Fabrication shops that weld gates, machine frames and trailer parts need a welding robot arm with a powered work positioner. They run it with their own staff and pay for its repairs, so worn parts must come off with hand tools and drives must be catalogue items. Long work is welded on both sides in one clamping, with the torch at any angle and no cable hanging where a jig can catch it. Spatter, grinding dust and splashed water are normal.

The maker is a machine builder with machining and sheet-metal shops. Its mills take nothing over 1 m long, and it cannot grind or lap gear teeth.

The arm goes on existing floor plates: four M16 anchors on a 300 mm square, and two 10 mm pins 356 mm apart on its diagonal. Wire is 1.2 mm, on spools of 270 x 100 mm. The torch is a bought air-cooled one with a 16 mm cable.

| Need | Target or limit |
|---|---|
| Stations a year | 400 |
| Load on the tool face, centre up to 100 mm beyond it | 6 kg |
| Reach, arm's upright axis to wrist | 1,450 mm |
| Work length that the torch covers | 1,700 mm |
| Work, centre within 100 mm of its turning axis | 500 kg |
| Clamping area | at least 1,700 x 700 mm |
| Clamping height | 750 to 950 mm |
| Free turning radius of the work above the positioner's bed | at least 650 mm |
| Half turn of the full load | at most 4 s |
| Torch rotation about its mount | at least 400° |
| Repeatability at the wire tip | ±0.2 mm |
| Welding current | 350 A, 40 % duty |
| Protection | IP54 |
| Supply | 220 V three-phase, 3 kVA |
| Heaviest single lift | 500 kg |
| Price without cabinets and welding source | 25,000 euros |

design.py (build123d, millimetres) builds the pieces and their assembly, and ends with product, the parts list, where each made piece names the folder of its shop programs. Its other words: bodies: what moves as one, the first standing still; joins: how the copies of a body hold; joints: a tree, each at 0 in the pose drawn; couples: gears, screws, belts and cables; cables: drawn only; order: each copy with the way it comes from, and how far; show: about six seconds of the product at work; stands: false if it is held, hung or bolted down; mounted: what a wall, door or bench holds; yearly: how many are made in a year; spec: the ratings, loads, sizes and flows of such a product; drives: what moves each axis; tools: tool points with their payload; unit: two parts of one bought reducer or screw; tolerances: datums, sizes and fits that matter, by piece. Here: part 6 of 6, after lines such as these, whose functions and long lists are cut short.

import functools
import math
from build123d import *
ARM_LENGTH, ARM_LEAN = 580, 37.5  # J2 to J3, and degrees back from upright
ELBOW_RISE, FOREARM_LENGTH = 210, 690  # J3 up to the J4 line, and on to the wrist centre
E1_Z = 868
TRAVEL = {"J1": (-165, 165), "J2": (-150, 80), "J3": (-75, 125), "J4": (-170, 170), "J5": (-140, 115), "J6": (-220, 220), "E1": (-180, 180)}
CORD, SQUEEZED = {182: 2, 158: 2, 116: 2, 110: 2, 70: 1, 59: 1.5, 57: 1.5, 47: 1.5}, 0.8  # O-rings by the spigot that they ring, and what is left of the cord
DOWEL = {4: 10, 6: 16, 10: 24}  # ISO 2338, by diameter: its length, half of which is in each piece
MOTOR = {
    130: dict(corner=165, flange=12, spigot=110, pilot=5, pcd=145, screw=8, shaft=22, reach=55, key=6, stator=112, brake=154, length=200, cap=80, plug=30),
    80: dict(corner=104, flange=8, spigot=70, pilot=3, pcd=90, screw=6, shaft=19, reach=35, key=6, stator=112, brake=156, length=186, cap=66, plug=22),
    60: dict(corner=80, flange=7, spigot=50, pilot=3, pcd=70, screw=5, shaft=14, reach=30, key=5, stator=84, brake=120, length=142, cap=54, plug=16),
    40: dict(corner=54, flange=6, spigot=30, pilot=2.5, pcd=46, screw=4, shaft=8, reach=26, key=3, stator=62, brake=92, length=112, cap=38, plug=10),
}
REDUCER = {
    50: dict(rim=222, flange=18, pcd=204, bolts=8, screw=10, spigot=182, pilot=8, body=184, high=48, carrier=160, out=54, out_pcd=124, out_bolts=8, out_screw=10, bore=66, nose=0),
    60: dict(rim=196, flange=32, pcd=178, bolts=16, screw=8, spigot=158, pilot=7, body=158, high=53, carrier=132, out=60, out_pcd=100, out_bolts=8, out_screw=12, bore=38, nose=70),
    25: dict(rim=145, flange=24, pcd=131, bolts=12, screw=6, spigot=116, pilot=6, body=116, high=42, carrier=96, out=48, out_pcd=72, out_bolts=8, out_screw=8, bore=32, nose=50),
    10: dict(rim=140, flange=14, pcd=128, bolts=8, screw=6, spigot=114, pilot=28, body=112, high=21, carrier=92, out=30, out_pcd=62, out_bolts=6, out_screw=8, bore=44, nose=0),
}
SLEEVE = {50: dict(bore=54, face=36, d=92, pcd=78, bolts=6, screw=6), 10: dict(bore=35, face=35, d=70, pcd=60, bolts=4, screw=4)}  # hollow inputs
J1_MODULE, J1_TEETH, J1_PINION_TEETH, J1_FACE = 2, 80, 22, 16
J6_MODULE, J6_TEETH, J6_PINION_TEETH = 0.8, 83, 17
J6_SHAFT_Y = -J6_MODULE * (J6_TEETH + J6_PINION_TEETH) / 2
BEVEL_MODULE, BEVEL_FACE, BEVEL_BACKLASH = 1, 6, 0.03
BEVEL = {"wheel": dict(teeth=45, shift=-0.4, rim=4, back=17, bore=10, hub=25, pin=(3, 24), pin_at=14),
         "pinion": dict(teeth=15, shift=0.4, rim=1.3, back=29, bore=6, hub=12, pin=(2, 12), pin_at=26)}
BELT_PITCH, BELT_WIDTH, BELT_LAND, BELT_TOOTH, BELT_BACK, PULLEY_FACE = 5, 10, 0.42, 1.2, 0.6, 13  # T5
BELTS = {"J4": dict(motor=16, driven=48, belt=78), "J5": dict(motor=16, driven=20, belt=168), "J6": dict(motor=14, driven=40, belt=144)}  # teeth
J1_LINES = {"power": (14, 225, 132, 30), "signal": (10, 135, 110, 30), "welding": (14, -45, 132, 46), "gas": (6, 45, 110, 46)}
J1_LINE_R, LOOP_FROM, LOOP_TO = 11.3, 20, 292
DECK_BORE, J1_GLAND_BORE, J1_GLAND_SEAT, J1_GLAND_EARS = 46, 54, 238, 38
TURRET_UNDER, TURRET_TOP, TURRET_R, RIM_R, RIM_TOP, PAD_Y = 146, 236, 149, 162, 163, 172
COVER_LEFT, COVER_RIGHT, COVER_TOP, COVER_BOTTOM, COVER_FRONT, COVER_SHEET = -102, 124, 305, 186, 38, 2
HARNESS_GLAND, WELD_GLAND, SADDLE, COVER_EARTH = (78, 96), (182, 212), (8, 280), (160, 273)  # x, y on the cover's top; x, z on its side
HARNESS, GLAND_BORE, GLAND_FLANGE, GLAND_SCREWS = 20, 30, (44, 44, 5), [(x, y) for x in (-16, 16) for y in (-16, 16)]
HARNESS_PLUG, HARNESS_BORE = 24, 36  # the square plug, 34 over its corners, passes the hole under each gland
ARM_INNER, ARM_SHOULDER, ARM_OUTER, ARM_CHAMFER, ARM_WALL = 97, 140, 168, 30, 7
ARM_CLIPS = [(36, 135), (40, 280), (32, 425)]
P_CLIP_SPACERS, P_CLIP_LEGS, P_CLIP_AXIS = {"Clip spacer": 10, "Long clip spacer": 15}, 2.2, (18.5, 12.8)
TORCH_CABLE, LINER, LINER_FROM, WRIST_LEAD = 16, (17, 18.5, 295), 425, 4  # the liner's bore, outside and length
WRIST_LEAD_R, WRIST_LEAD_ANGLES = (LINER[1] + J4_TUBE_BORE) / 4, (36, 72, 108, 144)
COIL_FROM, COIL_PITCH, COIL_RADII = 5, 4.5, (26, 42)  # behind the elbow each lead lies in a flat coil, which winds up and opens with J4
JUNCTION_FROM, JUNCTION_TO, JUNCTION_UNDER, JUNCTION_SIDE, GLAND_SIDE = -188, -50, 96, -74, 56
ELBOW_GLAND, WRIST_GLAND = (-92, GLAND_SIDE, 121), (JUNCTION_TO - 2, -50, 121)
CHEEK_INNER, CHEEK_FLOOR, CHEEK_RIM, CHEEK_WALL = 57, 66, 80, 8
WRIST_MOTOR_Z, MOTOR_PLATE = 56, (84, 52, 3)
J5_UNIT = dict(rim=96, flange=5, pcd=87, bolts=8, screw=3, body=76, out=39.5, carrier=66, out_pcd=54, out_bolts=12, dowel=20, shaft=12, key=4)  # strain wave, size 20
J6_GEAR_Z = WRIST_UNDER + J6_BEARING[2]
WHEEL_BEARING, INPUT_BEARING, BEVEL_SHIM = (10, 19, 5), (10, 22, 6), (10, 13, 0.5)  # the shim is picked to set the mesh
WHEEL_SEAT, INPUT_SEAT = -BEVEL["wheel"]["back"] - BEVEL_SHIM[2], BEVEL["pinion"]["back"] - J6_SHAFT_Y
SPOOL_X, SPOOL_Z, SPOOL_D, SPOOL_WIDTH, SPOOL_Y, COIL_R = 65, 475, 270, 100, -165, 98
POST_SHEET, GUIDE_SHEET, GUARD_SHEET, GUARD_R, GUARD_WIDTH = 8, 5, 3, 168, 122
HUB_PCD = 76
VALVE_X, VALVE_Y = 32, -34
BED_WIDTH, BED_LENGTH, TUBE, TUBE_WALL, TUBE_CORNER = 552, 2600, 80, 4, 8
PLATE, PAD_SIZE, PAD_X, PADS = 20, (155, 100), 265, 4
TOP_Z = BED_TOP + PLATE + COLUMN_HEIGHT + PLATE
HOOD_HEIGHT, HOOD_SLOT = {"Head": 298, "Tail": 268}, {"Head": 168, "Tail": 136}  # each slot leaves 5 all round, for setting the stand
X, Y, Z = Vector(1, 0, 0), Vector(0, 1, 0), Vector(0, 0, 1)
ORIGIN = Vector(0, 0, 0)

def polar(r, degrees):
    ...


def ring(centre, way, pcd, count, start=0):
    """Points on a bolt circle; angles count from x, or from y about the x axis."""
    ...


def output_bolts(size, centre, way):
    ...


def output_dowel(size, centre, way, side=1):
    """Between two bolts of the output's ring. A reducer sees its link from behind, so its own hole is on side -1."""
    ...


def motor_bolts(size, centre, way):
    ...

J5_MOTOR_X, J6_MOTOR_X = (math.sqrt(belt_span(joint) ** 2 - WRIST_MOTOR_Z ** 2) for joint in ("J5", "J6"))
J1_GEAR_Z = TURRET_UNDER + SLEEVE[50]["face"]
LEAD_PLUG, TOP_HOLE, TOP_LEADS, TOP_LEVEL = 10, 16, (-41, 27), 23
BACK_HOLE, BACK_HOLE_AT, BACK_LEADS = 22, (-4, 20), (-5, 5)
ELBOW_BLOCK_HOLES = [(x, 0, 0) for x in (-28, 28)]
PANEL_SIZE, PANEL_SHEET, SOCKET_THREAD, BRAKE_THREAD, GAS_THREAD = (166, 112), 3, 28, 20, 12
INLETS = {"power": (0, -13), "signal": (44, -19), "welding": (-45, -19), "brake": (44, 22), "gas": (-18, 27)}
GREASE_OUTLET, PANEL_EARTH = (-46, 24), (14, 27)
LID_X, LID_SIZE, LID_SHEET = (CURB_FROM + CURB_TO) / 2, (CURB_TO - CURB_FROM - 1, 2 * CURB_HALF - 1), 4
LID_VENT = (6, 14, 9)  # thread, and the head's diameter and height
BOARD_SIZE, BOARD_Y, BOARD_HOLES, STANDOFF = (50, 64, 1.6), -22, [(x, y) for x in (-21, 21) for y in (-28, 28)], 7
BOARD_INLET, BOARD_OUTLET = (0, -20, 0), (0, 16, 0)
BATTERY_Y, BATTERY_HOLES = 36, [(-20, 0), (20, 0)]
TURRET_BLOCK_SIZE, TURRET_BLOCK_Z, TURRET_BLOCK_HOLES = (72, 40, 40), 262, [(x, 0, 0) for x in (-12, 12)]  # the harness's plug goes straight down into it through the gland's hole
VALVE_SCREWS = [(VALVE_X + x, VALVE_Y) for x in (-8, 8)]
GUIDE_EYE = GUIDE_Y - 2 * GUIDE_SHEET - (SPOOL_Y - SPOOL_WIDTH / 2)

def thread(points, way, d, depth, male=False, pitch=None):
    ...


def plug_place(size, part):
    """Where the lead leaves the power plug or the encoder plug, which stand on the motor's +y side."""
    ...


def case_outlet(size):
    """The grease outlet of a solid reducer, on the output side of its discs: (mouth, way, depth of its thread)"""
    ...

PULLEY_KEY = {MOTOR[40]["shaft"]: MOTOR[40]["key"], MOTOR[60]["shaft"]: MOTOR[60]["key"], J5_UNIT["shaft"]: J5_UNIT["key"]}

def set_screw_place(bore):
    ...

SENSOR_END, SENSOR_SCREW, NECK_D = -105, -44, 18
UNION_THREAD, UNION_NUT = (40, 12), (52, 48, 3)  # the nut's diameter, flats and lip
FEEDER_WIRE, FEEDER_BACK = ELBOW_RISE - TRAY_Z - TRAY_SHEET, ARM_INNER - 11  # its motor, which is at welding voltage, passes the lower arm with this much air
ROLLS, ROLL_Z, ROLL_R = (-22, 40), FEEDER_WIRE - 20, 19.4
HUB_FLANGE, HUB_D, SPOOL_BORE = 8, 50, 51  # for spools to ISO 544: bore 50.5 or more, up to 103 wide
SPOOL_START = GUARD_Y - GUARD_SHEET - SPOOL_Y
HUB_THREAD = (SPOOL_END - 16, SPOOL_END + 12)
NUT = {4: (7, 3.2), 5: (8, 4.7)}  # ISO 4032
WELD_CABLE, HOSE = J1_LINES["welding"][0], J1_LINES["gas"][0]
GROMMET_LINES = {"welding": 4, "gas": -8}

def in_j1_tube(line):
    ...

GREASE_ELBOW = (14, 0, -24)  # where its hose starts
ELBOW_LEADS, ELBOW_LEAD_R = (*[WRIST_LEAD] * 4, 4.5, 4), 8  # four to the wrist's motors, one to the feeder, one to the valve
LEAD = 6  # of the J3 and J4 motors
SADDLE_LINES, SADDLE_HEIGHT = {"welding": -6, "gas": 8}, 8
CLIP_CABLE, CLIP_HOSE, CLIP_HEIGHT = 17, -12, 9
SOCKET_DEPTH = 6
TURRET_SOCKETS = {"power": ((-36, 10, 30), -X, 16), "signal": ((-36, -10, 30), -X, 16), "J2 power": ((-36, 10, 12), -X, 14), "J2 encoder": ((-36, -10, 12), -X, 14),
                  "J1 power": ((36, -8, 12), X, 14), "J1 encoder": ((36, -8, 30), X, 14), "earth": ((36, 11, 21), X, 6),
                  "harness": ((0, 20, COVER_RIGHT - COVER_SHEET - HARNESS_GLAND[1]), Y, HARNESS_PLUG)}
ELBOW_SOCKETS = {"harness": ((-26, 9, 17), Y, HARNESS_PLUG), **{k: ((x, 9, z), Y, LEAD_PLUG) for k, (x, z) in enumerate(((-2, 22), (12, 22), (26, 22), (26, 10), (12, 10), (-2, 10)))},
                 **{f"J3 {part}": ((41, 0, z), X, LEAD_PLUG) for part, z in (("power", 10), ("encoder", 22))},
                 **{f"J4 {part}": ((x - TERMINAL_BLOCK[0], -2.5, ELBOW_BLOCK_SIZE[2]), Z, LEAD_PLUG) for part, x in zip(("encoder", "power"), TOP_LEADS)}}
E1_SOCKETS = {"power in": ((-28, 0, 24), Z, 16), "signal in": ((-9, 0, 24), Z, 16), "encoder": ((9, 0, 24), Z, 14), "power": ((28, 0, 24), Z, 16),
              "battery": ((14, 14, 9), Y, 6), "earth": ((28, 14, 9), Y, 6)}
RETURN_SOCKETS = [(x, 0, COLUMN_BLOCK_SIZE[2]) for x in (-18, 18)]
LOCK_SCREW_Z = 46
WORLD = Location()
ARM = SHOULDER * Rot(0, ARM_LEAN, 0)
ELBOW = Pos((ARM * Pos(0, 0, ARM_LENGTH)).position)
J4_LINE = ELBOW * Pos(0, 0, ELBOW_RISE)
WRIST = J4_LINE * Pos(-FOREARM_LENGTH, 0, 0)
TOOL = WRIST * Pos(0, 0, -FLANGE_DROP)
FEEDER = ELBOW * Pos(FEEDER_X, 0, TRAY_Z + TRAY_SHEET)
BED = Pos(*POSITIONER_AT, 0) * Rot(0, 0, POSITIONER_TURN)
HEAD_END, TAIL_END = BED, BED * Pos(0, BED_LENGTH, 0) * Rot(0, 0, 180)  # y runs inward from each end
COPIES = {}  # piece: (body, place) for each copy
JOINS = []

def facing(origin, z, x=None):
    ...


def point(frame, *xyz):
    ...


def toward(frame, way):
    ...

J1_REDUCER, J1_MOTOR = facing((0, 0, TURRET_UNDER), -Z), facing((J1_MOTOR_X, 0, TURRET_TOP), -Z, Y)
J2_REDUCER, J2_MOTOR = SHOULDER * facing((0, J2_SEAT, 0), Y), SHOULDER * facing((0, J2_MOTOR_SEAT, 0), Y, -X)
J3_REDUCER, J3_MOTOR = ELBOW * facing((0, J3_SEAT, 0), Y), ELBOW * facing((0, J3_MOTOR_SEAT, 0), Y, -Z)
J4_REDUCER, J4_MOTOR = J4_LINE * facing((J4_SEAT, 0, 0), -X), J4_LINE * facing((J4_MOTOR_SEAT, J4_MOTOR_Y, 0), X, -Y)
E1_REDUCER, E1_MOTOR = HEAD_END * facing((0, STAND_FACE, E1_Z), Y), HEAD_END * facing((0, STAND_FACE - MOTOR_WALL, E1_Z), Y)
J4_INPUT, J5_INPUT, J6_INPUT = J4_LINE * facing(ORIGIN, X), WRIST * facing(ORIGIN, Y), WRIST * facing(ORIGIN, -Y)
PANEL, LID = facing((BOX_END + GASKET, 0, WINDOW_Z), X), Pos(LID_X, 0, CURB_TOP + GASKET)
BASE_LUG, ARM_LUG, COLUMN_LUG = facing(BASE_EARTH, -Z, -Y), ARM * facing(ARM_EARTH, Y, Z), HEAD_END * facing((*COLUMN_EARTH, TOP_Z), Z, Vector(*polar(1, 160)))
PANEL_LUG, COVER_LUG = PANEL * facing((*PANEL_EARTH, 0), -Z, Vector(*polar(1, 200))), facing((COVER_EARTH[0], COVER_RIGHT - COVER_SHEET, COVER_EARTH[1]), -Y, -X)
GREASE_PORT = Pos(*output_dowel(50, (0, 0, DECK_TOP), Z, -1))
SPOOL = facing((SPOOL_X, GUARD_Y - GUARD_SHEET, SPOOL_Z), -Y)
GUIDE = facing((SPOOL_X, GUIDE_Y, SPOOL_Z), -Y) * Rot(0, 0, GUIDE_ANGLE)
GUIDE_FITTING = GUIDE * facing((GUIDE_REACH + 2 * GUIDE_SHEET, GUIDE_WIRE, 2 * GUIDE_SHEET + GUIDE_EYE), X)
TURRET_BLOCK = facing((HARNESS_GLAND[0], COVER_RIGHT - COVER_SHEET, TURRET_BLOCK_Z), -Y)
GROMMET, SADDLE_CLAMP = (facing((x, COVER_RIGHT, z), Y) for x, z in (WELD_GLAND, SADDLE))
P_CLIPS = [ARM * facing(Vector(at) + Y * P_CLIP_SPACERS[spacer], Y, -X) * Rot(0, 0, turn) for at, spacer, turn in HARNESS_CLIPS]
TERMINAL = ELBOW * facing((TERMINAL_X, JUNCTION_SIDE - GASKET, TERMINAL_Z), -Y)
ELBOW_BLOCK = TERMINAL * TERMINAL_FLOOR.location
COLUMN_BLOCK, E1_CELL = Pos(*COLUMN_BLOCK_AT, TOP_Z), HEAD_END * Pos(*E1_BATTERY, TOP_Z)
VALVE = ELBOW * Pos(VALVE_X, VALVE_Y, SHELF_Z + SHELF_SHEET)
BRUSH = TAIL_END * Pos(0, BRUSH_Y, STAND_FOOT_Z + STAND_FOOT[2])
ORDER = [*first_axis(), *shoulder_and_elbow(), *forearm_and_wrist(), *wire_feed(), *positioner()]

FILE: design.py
# ================================================================ the product
IRON, CAST_ALUMINIUM, STEEL = "ductile iron", "aluminium A356", "mild steel S235"
ORANGE, GREY, BLACK_PAINT = "#f26418 paint", "#3c3c3e paint", "#1e1e20 paint"
MADE = {
    (IRON, GREY): ["Base"],
    (IRON, ORANGE): ["Turret", "Lower arm"],
    (CAST_ALUMINIUM, ORANGE): ["Elbow", "Forearm", "Right side cover", "Left side cover", "Wrist"],
    ("aluminium 5052-H32", ORANGE): ["Belt case cover"],
    (STEEL, ORANGE): ["Turret cover", *(f"{end} hood {part}" for end in HOOD_HEIGHT for part in ("shell", "front", "back"))],
    (STEEL, GREY): ["Connector plate", "Battery lid", "Bottom cover", "Bed rail", "End member", "Cross member", "Tube cap", "Anchor pad", "Foot plate", "Deck", "Outer column half", "Inner column half", "Gusset",
                    "Top plate", "Stand foot", "Head stand", "Tail stand", "Stand rib", "Frame side", "Frame end", "Long strip", "Short strip", "Frame pad", "Frame end plate", "E1 flange"],
    (STEEL, BLACK_PAINT): ["Feeder shelf", "Feeder tray", "Spool post", "Guide arm", "Zero plate"],
    (STEEL, "zinc steel"): ["Motor plate"],
    (STEEL, "blackened steel"): ["Stop block", "J2 stop", "J3 stop"],
    ("TPU", "black rubber"): ["Buffer", "J2 buffer", "J3 buffer"],  # 95 Shore A
    ("brass C360", "brass"): ["Slip ring"],
    ("stainless steel 304", "stainless steel"): ["J4 guard tube"],
    ("steel C45", "blackened steel"): ["J1 guard tube", "J4 drive tube", "Bearing support", "Trunnion", "Tool flange", "Bearing cap", "Tail spindle"],
    ("case-hardening steel 16MnCr5", "steel"): ["J1 gear", "J1 pinion", "J6 pinion"],
    ("alloy steel 42CrMo4", "steel"): ["J6 gear", "J6 input shaft"],
    ("aluminium 6061-T6", ORANGE): ["Bevel housing"],
    ("aluminium 6061-T6", "anodised aluminium"): ["J6 pulley"],
    ("phenolic laminate", "brown plastic"): ["Insulator"],
    ("PC-ABS V0", "black plastic"): ["Terminal box"],
    ("acetal (POM)", "black plastic"): ["J6 guide ring"],
    ("acrylic", "clear"): ["Guard back", "Guard band"],
    ("rubber NBR", "black rubber"): ["Side gasket", "Panel gasket", "Lid gasket", "Bottom gasket", "Case gasket", "Terminal gasket", "Cap gasket", "Tube bush"],
    ("PTFE", "white plastic"): ["Cable liner"],
    ("FR4", "green"): ["Battery board"],
}
PIECES = {name: {"folder": name.lower().replace(" ", "_"), "material": material, "finish": finish} for (material, finish), names in MADE.items() for name in names}


def buy(unit, *parts):
    """parts: (piece, material, finish, grams, its threads, ...)"""
    for piece, material, finish, grams, *threads in parts:
        PIECES[piece] = {"bought": unit, "material": material, "finish": finish, "grams": grams, **({"threads": sum(threads, [])} if threads else {})}


for size, watts, torque, grams in ((130, 2000, 6.4, 8600), (80, 750, 2.4, 3300), (60, 400, 1.27, 1700), (40, 100, 0.32, 680)):
    m = MOTOR[size]
    buy(f"AC servo motor, {size} flange, 220 V {watts} W, {torque} N m at 3000 rpm{', 5000 rpm at most' * (size == 40)}, with keyed shaft, shaft seal, 24 V holding brake and multi-turn absolute encoder",
        (f"Servo {size} stator", "aluminium", BLACK_PAINT, 0.56 * grams, *[thread(motor_bolts(size, ORIGIN, Z), Z, m["screw"], m["flange"])] * (size < 80)),
        (f"Servo {size} brake", "steel", BLACK_PAINT, 0.2 * grams), (f"Servo {size} encoder", "aluminium", "#2a2a2c paint", 0.04 * grams),
        (f"Servo {size} rotor", "steel", "bright steel", 0.2 * grams, *[thread([(0, 0, m["reach"])], Z, 6, 16)] * (size >= 80)))
RATIO = {50: 32.54, 60: 121, 25: 121, 10: 27}
for size, torque, grams in ((50, 490, 14600), (60, 600, 9500), (25, 245, 4400), (10, 98, 3900)):
    u, (mouth, way, depth) = REDUCER[size], case_outlet(size)
    face = (0, 0, u["out"])
    if size in SLEEVE:
        s = SLEEVE[size]
        inlet = (f"Reducer {size} sleeve", "alloy steel", "bright steel", 0.06 * grams, thread(ring((0, 0, -s["face"]), Z, s["pcd"], s["bolts"]), -Z, s["screw"], 7))
    else:
        inlet = (f"Reducer {size} input gear", "alloy steel", "bright steel", 0.03 * grams)
    buy(f"two-stage cycloidal reducer, {'hollow' if size in SLEEVE else 'solid'}, size {size}, {RATIO[size]} to 1, {torque} N m, with main bearings and {'both seals, greased for life' if size == 10 else 'output seal'}",
        (f"Reducer {size} case", "alloy steel", "blackened steel", 0.24 * grams, *[thread([mouth], way, 6, depth)] * bool(u["nose"])), inlet,
        (f"Reducer {size} carrier", "alloy steel", "blackened steel", 0.7 * grams, thread(output_bolts(size, face, Z), Z, u["out_screw"], 2.2 * u["out_screw"]),
         *[thread(output_dowel(size, face, Z), Z, 6, 9)] * (size == 50)))
buy("strain wave reducer, flat unit 20, 80 to 1, 24 N m, with crossed roller bearing and input shaft", ("J5 reducer housing", "alloy steel", "grey steel", 480),
    ("J5 reducer output", "alloy steel", "bright steel", 260, thread(ring((0, 0, J5_UNIT["out"]), Z, J5_UNIT["out_pcd"], J5_UNIT["out_bolts"]), -Z, 3, 7)), ("J5 wave generator", "alloy steel", "bright steel", 130))
for which, grams in (("wheel", 70), ("pinion", 10)):
    g = BEVEL[which]
    buy(f"bevel {which}, module {BEVEL_MODULE}, {g['teeth']} teeth, for a ratio of 3, case-hardened and lapped, bore {g['bore']} H7 with pin hole, 6 N m at the wheel", (f"Bevel {which}", "alloy steel", "bright steel", grams))
    d, length = g["pin"]
    buy(f"slotted spring pin ISO 8752 {d} x {length}, heavy duty", (f"Spring pin {d}", "spring steel", "blackened steel", round(0.0039 * d * d * length, 2)))
buy("shim ring 10 x 13 x 0.5, steel", ("Bevel shim", "steel", "bright steel", 0.2))
buy("pack of shim rings 13 x 28, leaves of 0.05 to 1, made up to 3, stainless", ("Shim pack", "stainless steel", "stainless steel", 11))
THIN_SECTION = "thin section bearing 50 x 65 x 7, radial, sealed"
for name, unit, grams in (("J4 bearing", THIN_SECTION, 52), ("Cheek bearing", THIN_SECTION, 52), ("Wheel bearing", "BEARING 6800", 5), ("Input bearing", "BEARING 6900", 9),
                          ("J6 bearing", "crossed roller bearing 60 x 90 x 13, sealed, 24.3 kN", 300)):
    buy(unit, (f"{name} outer ring", "bearing steel", "bright steel", 0.55 * grams), (f"{name} inner ring", "bearing steel", "bright steel", 0.45 * grams))
buy("needle bearing HK1010, 10 x 14 x 10", ("Needle bearing", "bearing steel", "bright steel", 4))
buy("self-aligning ball bearing in a square cast flange, bore 50, 35 kN, with one locking screw", ("Tail bearing housing", "cast iron", "green paint", 2100),
    ("Tail bearing ring", "bearing steel", "bright steel", 350, thread([(0, 31.25, LOCK_SCREW_Z)], Y, 8, 6.25)))
buy("rotary shaft seal 50 x 72 x 8, type A, nbr", ("J1 seal", "rubber", "black rubber", 37))
buy("rotary shaft seal 50 x 62 x 7, type A, nbr", ("J6 seal", "rubber", "black rubber", 14))
buy("springless dust seal 32 x 42 x 4, nbr", ("J4 seal", "rubber", "black rubber", 3))
for d in (REDUCER[60]["bore"], REDUCER[25]["bore"]):
    buy(f"sealing cap {d} x 5, nbr", (f"Sealing cap {d}", "rubber", "black rubber", 8))
for teeth, bore in ((BELTS["J4"]["motor"], 14), (BELTS["J5"]["motor"], 8), (BELTS["J5"]["driven"], 12), (BELTS["J6"]["motor"], 8)):
    buy(f"steel T5 pulley with short hub, {teeth} grooves, 10 wide, bore {bore} with keyway {PULLEY_KEY[bore]} and one set screw",
        (f"Pulley {teeth}T bore {bore}", "steel", "blackened steel", 2.7 * teeth, thread([set_screw_place(bore)], Y, 3, 5)))
buy(f"timing pulley T5, {BELTS['J4']['driven']} teeth, 10 mm belt, no flanges, bore 35, four holes", ("J4 pulley", "aluminium", "aluminium", 125))
for axis in BELTS:
    teeth = BELTS[axis]["belt"]
    buy(f"timing belt T5, 10 wide, endless, {teeth * BELT_PITCH} long, {teeth} teeth", (f"{axis} belt", "rubber", "black rubber", round(teeth * 0.12)))
    PIECES[f"{axis} belt"]["flexible"] = True
buy("shaft end washer 6.6 x 30 x 3", ("End washer", "steel", "blackened steel", 16))
buy("torch collision sensor with sprung seat, insulating flange, 24 V break contact, cable socket and keyed neck socket",
    ("Collision sensor", "aluminium", "aluminium", 1040, thread([(0, 0, SENSOR_END)], -Z, *UNION_THREAD, True, 1.5)))
buy("robot MIG torch 350 A, air-cooled, 25 degree neck with key pin and insulated union nut", ("Torch neck", "copper", "black plastic", 230),
    ("Torch nut", "aluminium", "aluminium", 50, thread([(0, 0, SENSOR_END + UNION_THREAD[1] - 0.5)], Z, UNION_THREAD[0], UNION_THREAD[1] + 2, pitch=1.5)),
    ("Torch clamp", "brass", "brass", 70), ("Gas nozzle", "copper", "nickel", 75), ("Contact tip", "copper", "copper", 70))
buy("four-roll wire feeder, 24 V 90 W disc motor with encoder and gearbox, wire 0.8 to 1.2", ("Feeder body", "aluminium", "aluminium", 4000), ("Feed roll", "steel", "bright steel", 160))
buy("solenoid gas valve 24 V 6 W, 2/2, normally shut", ("Gas valve", "brass", "brass", 120, thread([(x - VALVE_X, 0, 0) for x, y in VALVE_SCREWS], -Z, 4, 10)), ("Valve coil", "copper", "black plastic", 70))
buy("spool hub 50 with friction brake", ("Hub spindle", "steel", "black plastic", 600, thread(ring(ORIGIN, Z, HUB_PCD, 4, 45), -Z, 6, HUB_FLANGE)),
    ("Spool hub", "PA6", "black plastic", 190, thread([(0, 0, HUB_THREAD[1])], Z, 48, HUB_THREAD[1] - HUB_THREAD[0], True, 3)))
buy("spool hub nut M48 x 3", ("Spool nut", "PA6", "black plastic", 35, thread([(0, 0, 16)], Z, 48, 16, pitch=3)))
buy("welding wire ER70S-6, 1.2 mm, on a D270 spool", ("Spool", "PS", "black plastic", 650), ("Wire coil", "steel", "copper", 7200))
buy("flanged circular socket MS3102A28-12P, keyed, 26 poles of size 16, 500 V, 13 A", ("Power socket", "aluminium", "nickel", 85))
for piece, unit, d, finish, grams in (("Signal socket", "circular socket with shank M28, keyed, 37 poles of size 22, 60 V, 3 A", SOCKET_THREAD, "nickel", 60),
                                      ("Brake socket", "circular socket M23 with shank M20, keyed, 19 poles, 100 V, 8 A", BRAKE_THREAD, "nickel", 50),
                                      ("Welding socket", "insulated welding cable socket 35-50, 400 A", SOCKET_THREAD, "black plastic", 130), ("Gas inlet", "bulkhead push-in fitting M12, hose 6", GAS_THREAD, "brass", 20),
                                      ("Grease outlet", "bulkhead push-in fitting M12, hose 6, with cap", GAS_THREAD, "brass", 26), ("Conduit fitting", "insulated wire conduit connector M12", GAS_THREAD, "bright steel", 55)):
    buy(unit, (piece, "brass", finish, grams, thread([ORIGIN], Z, d, 14, True, 1.5)))
buy("panel nut M28 x 1.5", ("Socket nut", "brass", "nickel", 14, thread([(0, 0, 5)], Z, SOCKET_THREAD, 5, pitch=1.5)))
buy("panel nut M20 x 1.5", ("Brake socket nut", "brass", "nickel", 8, thread([(0, 0, 5)], Z, BRAKE_THREAD, 5, pitch=1.5)))
buy("panel nut M12 x 1.5", ("Fitting nut", "brass", "nickel", 6, thread([(0, 0, 5)], Z, GAS_THREAD, 5, pitch=1.5)))
buy("push-in elbow M6, long, for grease hose 6", ("Grease elbow", "brass", "nickel", 18, thread([(0, 0, 6)], Z, 6, 6, True)))
buy("snap-in grommet for a hole of 30, two lines of 14 and 6", ("Grommet", "rubber", "black rubber", 18))
buy(f"slit grommet for a hole of {TOP_HOLE}, lead 6, IP54", ("Lead grommet", "rubber", "black rubber", 2))
buy(f"slit grommet for a hole of {BACK_HOLE}, two leads of 6, IP54", ("Twin grommet", "rubber", "black rubber", 3))
buy(f"split flanged cable gland with clamping seal, for a hole of {HARNESS_BORE}, cable 20, IP65", ("Harness gland", "PA6", "black plastic", 22))
buy("split flanged cable gland with clamping insert for four lines of 14, 14, 10 and 6, IP65", ("J1 gland", "PA6", "black plastic", 38))
buy("slit sealing insert for a hole of 30, six leads of 4 to 4.5, IP65", ("Lead gland", "rubber", "black rubber", 12))
buy("push-in edge bush for a hole of 46, bore 38", ("Deck bush", "rubber", "black rubber", 9))
buy("tapered blanking plug 8", ("Deck plug", "rubber", "black rubber", 1), ("Cheek plug", "rubber", "black rubber", 1))
buy("screw-in membrane vent M6, IP67", ("Vent plug", "PA6", "black plastic", 2, thread([ORIGIN], Z, LID_VENT[0], LID_SHEET, True)))
buy("stacked twin cable clamp for 14, 14, 10 and 6", ("Loop clamp", "PA6", "black plastic", 50))
buy("twin cable clamp 14 and 6", ("Cable clip", "PA6", "black plastic", 9))
buy("twin saddle clamp 14 and 6", ("Saddle clamp", "aluminium", "aluminium", 17))
buy("rubber-lined cable clip DIN 3016, cable 20, band 15, for M6", ("Harness clip", "steel", "zinc steel", 16))
for name, length in P_CLIP_SPACERS.items():
    buy(f"spacer sleeve 6.4 x 14 x {length}", (name, "aluminium", "aluminium", round(length / 3)))
buy("sealed distribution block IP67, seven keyed sockets and an earth socket, 250 V 30 A, with brass inserts", ("Turret block", "PA6", "grey plastic", 190, thread(TURRET_BLOCK_HOLES, -Z, 4, 10)))
buy("distribution block, eleven keyed sockets, 250 V 15 A, with brass inserts", ("Elbow block", "PA6", "grey plastic", 95, thread(ELBOW_BLOCK_HOLES, -Z, 4, 8.5)))
buy("welding return terminal with two bayonet sockets on an insulating base, 400 A", ("Earth terminal", "brass", "brass", 360))
buy("encoder battery, two lithium primary cells 3.6 V with protection, in a holder", ("Battery holder", "ABS", "black plastic", 9), ("Battery", "steel", "blue plastic", 36))
buy("sealed supply inlet IP67 for one servo motor, with keyed sockets for power and encoder in and out, battery and earth, 250 V 30 A", ("E1 supply socket", "PA6", "grey plastic", 90))
buy("spacer sleeve 3.2 x 6 x 7", ("Board spacer", "PA6", "white plastic", 0.3))
buy("two sprung earth brushes 40 x 25, copper-graphite, 200 A each, in an insulated twin holder", ("Brush holder", "brass", "brass", 1150), ("Earth brush", "copper", "copper", 190))
buy("earth ring terminal M5, toothed to bite through paint", ("Earth lug", "brass", "nickel", 1.5))
buy("weld nut M6, DIN 929", ("Weld nut", "steel", "steel", 3, thread([(0, 0, 5)], Z, 6, 5)))
PIECES.update({f"O-ring {bore}": {"bought": f"ORING {bore}x{cord}"} for bore, cord in CORD.items()})
buy("heavy washer DIN 7349 M5, 15 x 2, zinc steel", ("Washer M5", "steel", "zinc steel", 2.4))
PIECES.update({f"Washer M{size}": {"bought": f"ISO7089 M{size}"} for size in (6, 8, 12)})
PIECES.update({f"Nut M{size}": {"bought": f"ISO4032 M{size}"} for size in NUT})
PIECES.update({f"Dowel {d}": {"bought": f"ISO2338 {d}x{length}"} for d, length in DOWEL.items()})
PIECES.update({name: {"bought": f"ISO4026 {size}"} for name, size in (("Set screw", "M3x5"), ("Lock screw", "M8x8"), ("Grease plug", "M6x6"))})
PIECES.update({name: {"bought": "ISO4762 " + name.split()[1], "finish": "blackened steel"} for name in COPIES if name.startswith("Screw")})

BODIES = {"frame": []}
for name, copies in COPIES.items():
    for k, (body, place) in enumerate(copies, 1):
        BODIES.setdefault(body, []).append(f"{name}-{k}")


def hinge(name, on, moves, frame, way, travel=None, **more):
    return {"name": name, "type": "hinge", "on": on, "moves": moves, "at": list(frame.position), "axis": list(toward(frame, way)), **({"range": travel} if travel else {}), **more}


def axis(name, on, moves, frame, way, drawn_at=0):
    return hinge(name, on, moves, frame, way, [end - drawn_at for end in TRAVEL[name]])


def shaft(name, on, frame, way):
    return hinge(name, on, name, frame, way)


def drive(joint, size, copy, rated, peak, speed, **more):
    return {"joint": joint, "by": [f"Servo {size} stator-{copy}", f"Servo {size} rotor-{copy}"], "rated": rated, "peak": peak, "speed": speed, "brake": True, **more}


def cable(d, finish, *runs, bend=None):
    """A cable along corner points, with every corner rounded; runs: (body, frame, point, ...). A bend that lies in a joint has the pair of bodies."""
    corners = [(body, point(frame, Vector(at))) for body, frame, *points in runs for at in points]
    legs = [b - a for (_, a), (_, b) in zip(corners, corners[1:])]
    turns = [0, *(math.tan(math.radians(a.get_angle(b)) / 2) for a, b in zip(legs, legs[1:])), 0]
    room = [leg.length / max(a + b, 0.01) for leg, a, b in zip(legs, turns, turns[1:])]
    stations = [(*corners[0], legs[0])]
    for k, (body, at) in enumerate(corners[1:-1], 1):
        reach = min(bend or 5 * d, room[k - 1], room[k]) * turns[k]
        before, after = body if isinstance(body, tuple) else (body, body)
        stations += [(before, at - legs[k - 1].normalized() * reach, legs[k - 1]), (after, at + legs[k].normalized() * reach, legs[k])]
    stations.append((*corners[-1], legs[-1]))
    stations = [stations[0], *(b for a, b in zip(stations, stations[1:-1]) if min((b[1] - a[1]).length, (b[1] - stations[-1][1]).length) > d / 2), stations[-1]]
    return {"d": d, "finish": finish, "through": [[body, list(at), list(way.normalized())] for body, at, way in stations]}


def plug_side(size, part, side):
    return plug_place(size, part) - Y * size / 15 + side * min(MOTOR[size]["plug"], MOTOR[size]["length"] - MOTOR[size]["brake"] - 4) / 2


def into_plug(body, size, part, place, side, run):
    """The last run of a lead, into the side of a motor's angled plug."""
    return body, place, plug_side(size, part, side) + side * run, plug_side(size, part, side)


def from_socket(body, block, socket, run):
    """The first run of a lead, from the floor of its socket."""
    mouth, way, across = socket
    return body, block, Vector(mouth) - way * SOCKET_DEPTH, Vector(mouth) + way * run


def into_socket(body, block, socket, run):
    body, block, floor, out = from_socket(body, block, socket, run)
    return body, block, out, floor


# Supply rails. Drives, contactors and the welding source stand in cabinets of their own.
#   220 V three-phase, 3 kVA, from the cabinet's transformer through two contactors: one servo drive for each axis. Rated currents are
#     10 A (J1, J2, E1), 4.2 A (J3), 2.8 A (J4) and 1.1 A (J5, J6), three times that for a second, on sleeved cores of 1.5, 0.75, 0.5 and 0.25 mm2; the drives trip above it.
#     The controller holds the shaft power of all motors together to 1.3 kW.
#   Earth: a core in each power lead earths the motor and the casting that it is bolted to; base, connector plate, turret cover, lower arm and positioner have a lug each.
#     The welding source watches the current in the earth conductor, and shuts down if welding current strays into it.
#   24 V, 10 A, from the cabinet's supply: one relay output for each brake (two cores in the motor's power lead), and one for the gas valve.
#   5 V, 0.1 A each, from the drives: the encoders, on shielded pairs. A 3.6 V battery in the base keeps the counts of J1 to J6, through the battery board,
#     and one under the head hood that of E1. The cells are changed with the power on.
#   0 to 24 V, 5 A, from the welding source: the feeder's motor; its encoder and the arc voltage sense share its lead.
#   Welding current, 32 V, 350 A at 40 % duty, on 50 mm2: welding socket, feeder, torch cable, contact tip; back by work frame, spindle, slip ring, two brushes and earth terminal.
#   Stop buttons, gate switch and the collision sensor's contact (two cores in the torch cable) open a two-channel safety relay. It drops the contactors and the brakes,
#     the 24 V of the gas valve, and the safety input of the welding source, which cuts the welding current and the feeder's rail.
# Poles at the base: the power socket has only 220 V and earth, 26 of 26 (18 phases, 6 earth cores, 2 earth leads); the brake socket 24 V, 16 of 19 (6 brakes, feeder, valve);
#   the signal socket 32 of 37 (6 encoders and the feeder's with 4 each, arc voltage, collision sensor, shield). The brake socket's cores join the power line at the back of the power socket.
# Power and signal lines feed the turret's block (J1, J2); the harness goes on to the elbow's block (J3 to J6, feeder, valve). Each lead has a socket of its own.
# The cabinet's leads for E1 and the return cable go in at the columns' holes and up through the top plates, and are plugged in under the hoods.
RUBBER, EARTH, PARTS = "black rubber", "green plastic", ("power", "encoder")
BOARD = LID * facing((0, BOARD_Y, -STANDOFF - BOARD_SIZE[2]), -Z)
LUG_END = (17, 0, 2.6)
MOTOR_LEAD = {"power": 8, "encoder": 6}  # of the 130 motors


def through_base(line, top):
    """From the back of a socket through the clamp, round the loop under the deck, and up the first axis through its gland: 850 mm and more are free to twist."""
    (d, angle, r, z), inside = J1_LINES[line], Vector(*in_j1_tube(line))
    step = (LOOP_TO - LOOP_FROM) / 6.5
    loop = [Vector(*polar(r / math.cos(math.radians(step / 2)), LOOP_FROM + step * k), z) for k in range(7, -1, -1)]
    return (("frame", PANEL, (*INLETS[line], -11), (*INLETS[line], -50)),
            ("frame", WORLD, (*polar(r + 4, -20), z), *loop[:-1], loop[-1] + inside, inside + Z * (z - 6), inside + Z * (z + 38)),
            ("turret", WORLD, inside + Z * (J1_GLAND_SEAT + 9), inside + Z * top))


def over_turret(line, top, out):
    """On between the J1 motor and the block, out through the grommet, forward, and up through the saddle."""
    x, y, held = WELD_GLAND[0] + GROMMET_LINES[line], 73.5, SADDLE_LINES[line]
    return (("turret", WORLD, (22, y, top), (70, y, top), (x, y, top), (x, y + 2, WELD_GLAND[1] - 2), (x, COVER_RIGHT - 6, WELD_GLAND[1]), (x, COVER_RIGHT + 17, WELD_GLAND[1]), (x, out, WELD_GLAND[1]),
             (SADDLE[0] + held, out - 8, WELD_GLAND[1])),
            ("turret", SADDLE_CLAMP, *((held, along, SADDLE_HEIGHT) for along in (30, 8, -8, -46))))


def along_arm(x):
    return "lower arm", ARM, *((u + x, ARM_OUTER + CLIP_HEIGHT, z + dz) for u, z in ARM_CLIPS for dz in (-46, -9, 9, 46))


def through_clip(k, *ends):
    return "lower arm", P_CLIPS[k], *((P_CLIP_AXIS[0], end, P_CLIP_AXIS[1]) for end in ends)


def out_of_junction(k, reach):
    """One of six leads from the elbow's block through the gland in the back of the junction room."""
    x, y, z = Vector(WRIST_GLAND) + Vector(0, *polar(ELBOW_LEAD_R, 60 * k))
    return from_socket("elbow", ELBOW_BLOCK, ELBOW_SOCKETS[k], y - JUNCTION_SIDE + 14), ("elbow", ELBOW, (-76, y, z), (WRIST_GLAND[0] + 4, y, z), (reach, y, z))


def wrist_lead(k, side, part):
    """From the gland into its coil, through both bushes beside the liner, and up to a wrist motor: only the coil moves"""
    angle, x, (small, large), count = WRIST_LEAD_ANGLES[k], COIL_FROM + COIL_PITCH * k, COIL_RADII, 8
    (y, z), step = polar(WRIST_LEAD_R, angle), (540 - angle) / (count + 0.5)
    coil = [(x, *polar((small + (large - small) * (j - 1) / (count - 1)) / math.cos(math.radians(step / 2)), angle + step * j)) for j in range(count, 0, -1)]
    motor_x = J5_MOTOR_X if side > 0 else J6_MOTOR_X
    end = Vector(motor_x, side * (CHEEK_FLOOR + plug_place(40, part).Z), WRIST_MOTOR_Z - plug_place(40, part).Y)
    past_j5 = [(u, math.copysign(8, y), 21) for u in (395, 340)] * (side < 0)
    return cable(WRIST_LEAD, RUBBER, *out_of_junction(k, x), ("elbow", J4_LINE, *coil[:-1]), (("elbow", "forearm"), J4_LINE, coil[-1]), ("forearm", J4_LINE, (x, y, z)),
                 ("forearm", WRIST, (LINER_FROM, y, z), *past_j5, (motor_x, end.Y, 16), end), bend=large)


def to_power_socket(u, v):
    return "frame", PANEL, (INLETS["power"][0] + u, INLETS["power"][1] + v, -40), (INLETS["power"][0] + u, INLETS["power"][1] + v, -11)


CABLES = [
    cable(14, RUBBER, *through_base("power", 304), ("turret", WORLD, (-5, 92, TURRET_BLOCK_Z + 12)), into_socket("turret", TURRET_BLOCK, TURRET_SOCKETS["power"], 2), bend=132),
    cable(10, RUBBER, *through_base("signal", 292), ("turret", WORLD, (-10, 92, TURRET_BLOCK_Z - 10)), into_socket("turret", TURRET_BLOCK, TURRET_SOCKETS["signal"], 2), bend=110),
    cable(WELD_CABLE, RUBBER, *through_base("welding", 294), *over_turret("welding", 294, 194), ("turret", WORLD, (-70, 270, 345)), (("turret", "lower arm"), WORLD, (-110, 265, 435)),
          along_arm(CLIP_CABLE), ("elbow", ELBOW, (50, 190, 60), (76, 130, 205), (76, 14, ELBOW_RISE)), bend=132),
    cable(HOSE, RUBBER, *through_base("gas", 276), *over_turret("gas", 278, 178), ("turret", WORLD, (-66, 290, 325)), (("turret", "lower arm"), WORLD, (-138, 260, 435)),
          along_arm(CLIP_HOSE), ("elbow", ELBOW, (10, 180, 40), (VALVE_X, 110, 120)), ("elbow", VALVE, (0, 17, 16)), bend=110),
    cable(4, "#2f8fe0 plastic", ("elbow", VALVE, (0, -17, 16), (0, -40, 16)), ("elbow", ELBOW, (66, -58, 140), (78, -44, 205), (78, -14, 205))),

    cable(HARNESS, RUBBER, from_socket("turret", TURRET_BLOCK, TURRET_SOCKETS["harness"], 32), ("turret", WORLD, (*HARNESS_GLAND, 380), (HARNESS_GLAND[0], 245, 400)),
          (("turret", "lower arm"), WORLD, (-80, 255, 360)), through_clip(0, -85, -9, 40), ("lower arm", ARM, (36, 134, 280)), through_clip(1, -40, 40), ("lower arm", ARM, (8, 170, 620)),
          ("elbow", ELBOW, (ELBOW_GLAND[0], 160, ELBOW_GLAND[2]), (ELBOW_GLAND[0], 20, ELBOW_GLAND[2])), into_socket("elbow", ELBOW_BLOCK, ELBOW_SOCKETS["harness"], 48), bend=75),
    # The torch cable is 935 long, for sockets that are 916 apart when the wrist is straight. Its front end is a pin of its own thickness, which passes the liner; its slack bows up between the cheeks
    cable(TORCH_CABLE, RUBBER, ("elbow", FEEDER, (-110, 0, FEEDER_WIRE)), ("elbow", J4_LINE, ORIGIN), ("forearm", WRIST, (400, 0, 0), (220, 0, 0), (110, 0, 34)),
          (("forearm", "wrist"), WRIST, (-4, 0, 34)), ("tool", TOOL, (0, 0, -24)), bend=58),
    *(cable(MOTOR_LEAD[part], RUBBER, from_socket("turret", TURRET_BLOCK, TURRET_SOCKETS[f"J1 {part}"], x - 114), ("turret", WORLD, (x, 54, 260), (x, 54, z), last),
            ("turret", J1_MOTOR, plug_side(130, part, X)), bend=3 * MOTOR_LEAD[part] + 1) for part, x, z, last in (("power", 160, 330, (198, 38, 324)), ("encoder", 150, 383, (175, 55, 413)))),
    *(cable(MOTOR_LEAD[part], RUBBER, from_socket("turret", TURRET_BLOCK, TURRET_SOCKETS[f"J2 {part}"], 64), ("turret", WORLD, (-24, 30, z), (-28, y / 2, 400), (-68, y, 524)),
            into_plug("turret", 130, part, J2_MOTOR, side, 40), bend=30) for part, z, y, side in (("power", 282, -60, -X), ("encoder", 262, -100, Z))),
    *(wrist_lead(k, side, part) for k, (side, part) in enumerate(((1, "power"), (-1, "encoder"), (-1, "power"), (1, "encoder")))),
    cable(ELBOW_LEADS[4], RUBBER, *out_of_junction(4, -4), ("elbow", ELBOW, (20, 74, 150), (50, 74, 180), (99, 74, 180))),
    cable(ELBOW_LEADS[5], RUBBER, *out_of_junction(5, -2), ("elbow", VALVE, (-36, 0, 46), (-12, 0, 46))),
    *(cable(LEAD, RUBBER, from_socket("elbow", ELBOW_BLOCK, ELBOW_SOCKETS[f"J3 {part}"], 4), ("elbow", TERMINAL, *((u, BACK_HOLE_AT[0] + y, BACK_HOLE_AT[1]) for u in (53, x))),
            into_plug("elbow", 80, part, J3_MOTOR, -X, run), bend=19) for part, y, x, run in zip(PARTS, BACK_LEADS, (86, 96), (30, 40))),
    *(cable(LEAD, RUBBER, from_socket("elbow", ELBOW_BLOCK, ELBOW_SOCKETS[f"J4 {part}"], 37), ("elbow", J4_MOTOR, plug_side(60, part, Z)), bend=18) for part in PARTS),
    *(cable(MOTOR_LEAD[part], RUBBER, from_socket("frame", HEAD_END * COLUMN_BLOCK, E1_SOCKETS[part], rise), into_plug("frame", 130, part, E1_MOTOR, -X, 30)) for part, rise in zip(PARTS, (46, 72))),
    cable(WELD_CABLE, RUBBER, ("frame", BRUSH, (0, -12, 70), (0, -70, 70)), ("frame", TAIL_END * COLUMN_BLOCK, Vector(RETURN_SOCKETS[1]) + Z * 58, Vector(RETURN_SOCKETS[1]) - Z * 18)),
    *(cable(1.6, finish, ("frame", LID, (x, BATTERY_Y - 10, -18), (x, BATTERY_Y - 10, -32)), ("frame", BOARD, Vector(BOARD_INLET) + Vector(x, 0, 22), Vector(BOARD_INLET) + X * x)) for x, finish in ((-1.25, "red plastic"), (1.25, "black plastic"))),
    cable(4, RUBBER, ("frame", BOARD, BOARD_OUTLET, Vector(BOARD_OUTLET) + Z * 30), ("frame", PANEL, (INLETS["signal"][0] - 4, INLETS["signal"][1] + 8, -40), (INLETS["signal"][0] - 4, INLETS["signal"][1] + 8, -11))),
    cable(3, RUBBER, ("frame", E1_CELL, (0, 10, 18), (0, 10, 34)), ("frame", HEAD_END, (0, 30, TOP_Z + 30)), into_socket("frame", HEAD_END * COLUMN_BLOCK, E1_SOCKETS["battery"], 40)),
    cable(3, EARTH, ("frame", BASE_LUG, LUG_END, (30, 0, 2.6)), ("frame", WORLD, (45, -72, 62), (170, -58, 60)), to_power_socket(-11, 8)),
    cable(3, EARTH, ("frame", PANEL_LUG, LUG_END, (30, 0, 2.6), (30, 0, 40)), to_power_socket(6, 13), bend=10),
    cable(7, RUBBER, ("frame", PANEL, (*INLETS["brake"], -11), (*INLETS["brake"], -40)), to_power_socket(12, -3)),
    cable(3, EARTH, ("turret", COVER_LUG, LUG_END, (25, 0, 2.6)), into_socket("turret", TURRET_BLOCK, TURRET_SOCKETS["earth"], 8)),
    cable(3, EARTH, ("lower arm", ARM_LUG, LUG_END, (34, 0, 2.6)), ("lower arm", ARM, (13, 138, 29), (3, 139, 43))),  # branches off the harness
    cable(3, EARTH, ("frame", COLUMN_LUG, LUG_END, (60, 0, 2.6)), into_socket("frame", HEAD_END * COLUMN_BLOCK, E1_SOCKETS["earth"], 24)),
    cable(6, "clear", ("frame", GREASE_PORT, GREASE_ELBOW, Vector(GREASE_ELBOW) + X * 30), ("frame", WORLD, (165, -44, 70)), ("frame", PANEL, (*GREASE_OUTLET, -50), (*GREASE_OUTLET, -11))),  # spent grease from J1
    # The wire conduit is 1,570 long, for ends that J2 and J3 take up to 1,415 apart; its slack bows out on the spool side
    cable(14, RUBBER, ("turret", GUIDE_FITTING, (0, 0, 28), (0, 0, 130)), ("turret", WORLD, (170, -740, 860)), (("turret", "elbow"), WORLD, (215, -610, 1030)), ("elbow", WORLD, (550, -70, 990)),
          ("elbow", FEEDER, (140, 0, FEEDER_WIRE - 16), (86, 0, FEEDER_WIRE)), bend=400),
    cable(1.2, "copper", ("turret", GUIDE, (0, -COIL_R - 0.6, 2 * GUIDE_SHEET + GUIDE_EYE)), ("turret", GUIDE_FITTING, (0, 0, -14))),
]


def pose(seconds, *angles, fed=0, **more):
    feed = {"feed roll 1": math.degrees(fed / ROLL_R), "feed roll 2": math.degrees(fed / ROLL_R), "spool": math.degrees(fed / COIL_R)}
    return {"move": {**dict(zip(("J1", "J2", "J3", "J4", "J5", "J6", "E1"), angles)), **feed}, "seconds": seconds, **more}


# The arm turns toward the work before it reaches out, and draws back before it turns away, so that the torch stays clear of the frame
SHOW = [pose(1, -30, 0, 0, 0, 0, 0, -15), pose(1.1, -40.3, -17, 19, 14, 43, 100, -15), pose(0.5, -43, -16.4, 7.3, 18.2, 51.1, 110.2, -15),
        pose(1.1, -35.4, -28.8, 17.6, 9.9, 53.1, 102.3, -15, fed=130, steady=True), pose(0.5, -32.7, -29, 29.4, 5.9, 44.8, 92.5, -15, fed=130),
        pose(1.2, -30, 0, 0, 0, 0, 0, -15, fed=130), pose(1.6, 0, 0, 0, 0, 0, 0, 170, fed=130)]

product = {
    "name": "Six-axis arc welding robot with frame positioner",
    "yearly": 400,
    "pieces": PIECES,
    "bodies": BODIES,
    "joins": JOINS,
    "joints": [
        axis("J1", "frame", "turret", Pos(0, 0, TURRET_UNDER), Z),
        axis("J2", "turret", "lower arm", J2_REDUCER, Z, ARM_LEAN),
        axis("J3", "lower arm", "elbow", J3_REDUCER, Z, -ARM_LEAN),
        axis("J4", "elbow", "forearm", J4_REDUCER, Z),
        axis("J5", "forearm", "wrist", WRIST, Y, -90),
        axis("J6", "wrist", "tool", WRIST * Pos(0, 0, J6_GEAR_Z), Z),
        axis("E1", "frame", "work frame", E1_REDUCER, Z),
        shaft("J1 input", "turret", Pos(0, 0, J1_GEAR_Z), Z), shaft("J1 rotor", "turret", J1_MOTOR, -Z),
        shaft("J2 rotor", "turret", J2_MOTOR, Z), shaft("J3 rotor", "elbow", J3_MOTOR, Z),
        shaft("J4 input", "elbow", J4_REDUCER, Z), shaft("J4 rotor", "elbow", J4_MOTOR, -Z),
        shaft("J5 input", "forearm", J5_INPUT * Pos(0, 0, CHEEK_FLOOR), Z), shaft("J5 rotor", "forearm", WRIST * Pos(J5_MOTOR_X, CHEEK_FLOOR, WRIST_MOTOR_Z), Y),
        shaft("J6 pinion", "wrist", WRIST * Pos(0, J6_SHAFT_Y, J6_GEAR_Z + 20), Z), shaft("J6 input", "wrist", J6_INPUT * Pos(0, 0, INPUT_SEAT + INPUT_BEARING[2]), Z),
        shaft("J6 rotor", "forearm", WRIST * Pos(J6_MOTOR_X, -CHEEK_FLOOR, WRIST_MOTOR_Z), -Y), shaft("E1 rotor", "frame", E1_MOTOR, Z),
        hinge("spool", "turret", "spool", SPOOL * Pos(0, 0, SPOOL_START), Z, holds_by=["Hub spindle-1", "Spool hub-1"]),
        *(shaft(f"feed roll {k + 1}", "elbow", FEEDER * Pos(x, 20, ROLL_Z), -Y) for k, x in enumerate(ROLLS)),
    ],
    "couples": [
        {"follows": "J1 input", "drive": "J1", "ratio": -RATIO[50], "between": ["Reducer 50 sleeve-1", "Reducer 50 carrier-1"], "unit": True},
        {"follows": "J1 rotor", "drive": "J1 input", "ratio": -J1_TEETH / J1_PINION_TEETH, "between": ["J1 pinion-1", "J1 gear-1"]},
        {"follows": "J2 rotor", "drive": "J2", "ratio": RATIO[60], "between": ["Reducer 60 input gear-1", "Reducer 60 carrier-1"], "unit": True},
        {"follows": "J3 rotor", "drive": "J3", "ratio": -RATIO[25], "between": ["Reducer 25 input gear-1", "Reducer 25 carrier-1"], "unit": True},
        {"follows": "J4 input", "drive": "J4", "ratio": RATIO[10], "between": ["Reducer 10 sleeve-1", "Reducer 10 carrier-1"], "unit": True},
        {"follows": "J4 rotor", "drive": "J4 input", "between": ["Pulley 16T bore 14-1", "J4 pulley-1"], "belt": "J4 belt-1"},
        {"follows": "J5 input", "drive": "J5", "ratio": -80, "between": ["J5 wave generator-1", "J5 reducer output-1"], "unit": True},
        {"follows": "J5 rotor", "drive": "J5 input", "between": ["Pulley 16T bore 8-1", "Pulley 20T bore 12-1"], "belt": "J5 belt-1"},
        {"follows": "J6 pinion", "drive": "J6", "ratio": -J6_TEETH / J6_PINION_TEETH, "between": ["J6 pinion-1", "J6 gear-1"]},
        {"follows": "J6 input", "drive": "J6 pinion", "ratio": BEVEL["wheel"]["teeth"] / BEVEL["pinion"]["teeth"], "between": ["Bevel pinion-1", "Bevel wheel-1"]},
        # This pulley lies on the J5 axis, so the J6 motor also turns by 2.86 for each turn of J5
        {"follows": "J6 rotor", "drive": "J6 input", "between": ["Pulley 14T bore 8-1", "J6 pulley-1"], "belt": "J6 belt-1"},
        {"follows": "E1 rotor", "drive": "E1", "ratio": RATIO[60], "between": ["Reducer 60 input gear-2", "Reducer 60 carrier-2"], "unit": True},
    ],
    # Each rating is the least of the reducer's, the belt's, and motor torque x ratio x efficiency. J6, at 41.8 to 1, gives its rated torque up to 430 degrees a second,
    # and reaches 500 at 3,490 rpm, where its motor gives 100 W and the axis 9.5 N m.
    "drives": [drive("J1", 130, 1, 490, 1225, 145), drive("J2", 130, 2, 600, 1500, 133), drive("J3", 80, 1, 230, 610, 145), drive("J4", 60, 1, 77, 125, 217),
               drive("J5", 40, 1, 22, 51, 172), drive("J6", 40, 2, 11, 28, 500, **{"with": "J5"}), drive("E1", 130, 3, 600, 1500, 60),
               # One motor in the feeder turns both rolls, and each is given half of its torque
               *({"joint": f"feed roll {k}", "by": ["Feeder body-1", f"Feed roll-{k}"], "rated": 2, "peak": 4, "speed": 1000} for k in (1, 2))],
    "tools": [{"on": "Tool flange-1", "at": list(TOOL.position), "payload_kg": 6},
              {"on": "Frame side-1", "at": list(point(BED, 0, BED_LENGTH / 2, E1_Z + 100)), "payload_kg": 500}],  # the work, up to 100 off the axis
    "cables": CABLES,
    "tolerances": {"together": [["Frame end plate", "Frame pad"], ["Stand foot", "Top plate"]]},
    "order": ORDER,
    "show": SHOW,
    "stands": False,
    # M16 anchors hold these to the floor, and a fence with a gate switch keeps people out of reach; both are left out
    "mounted": ["Base-1", *(f"Anchor pad-{k + 1}" for k in range(2 * PADS))],
    "spec": {"grams": 592000, "volts": 220, "watts": 3000, "ip": 54},
}
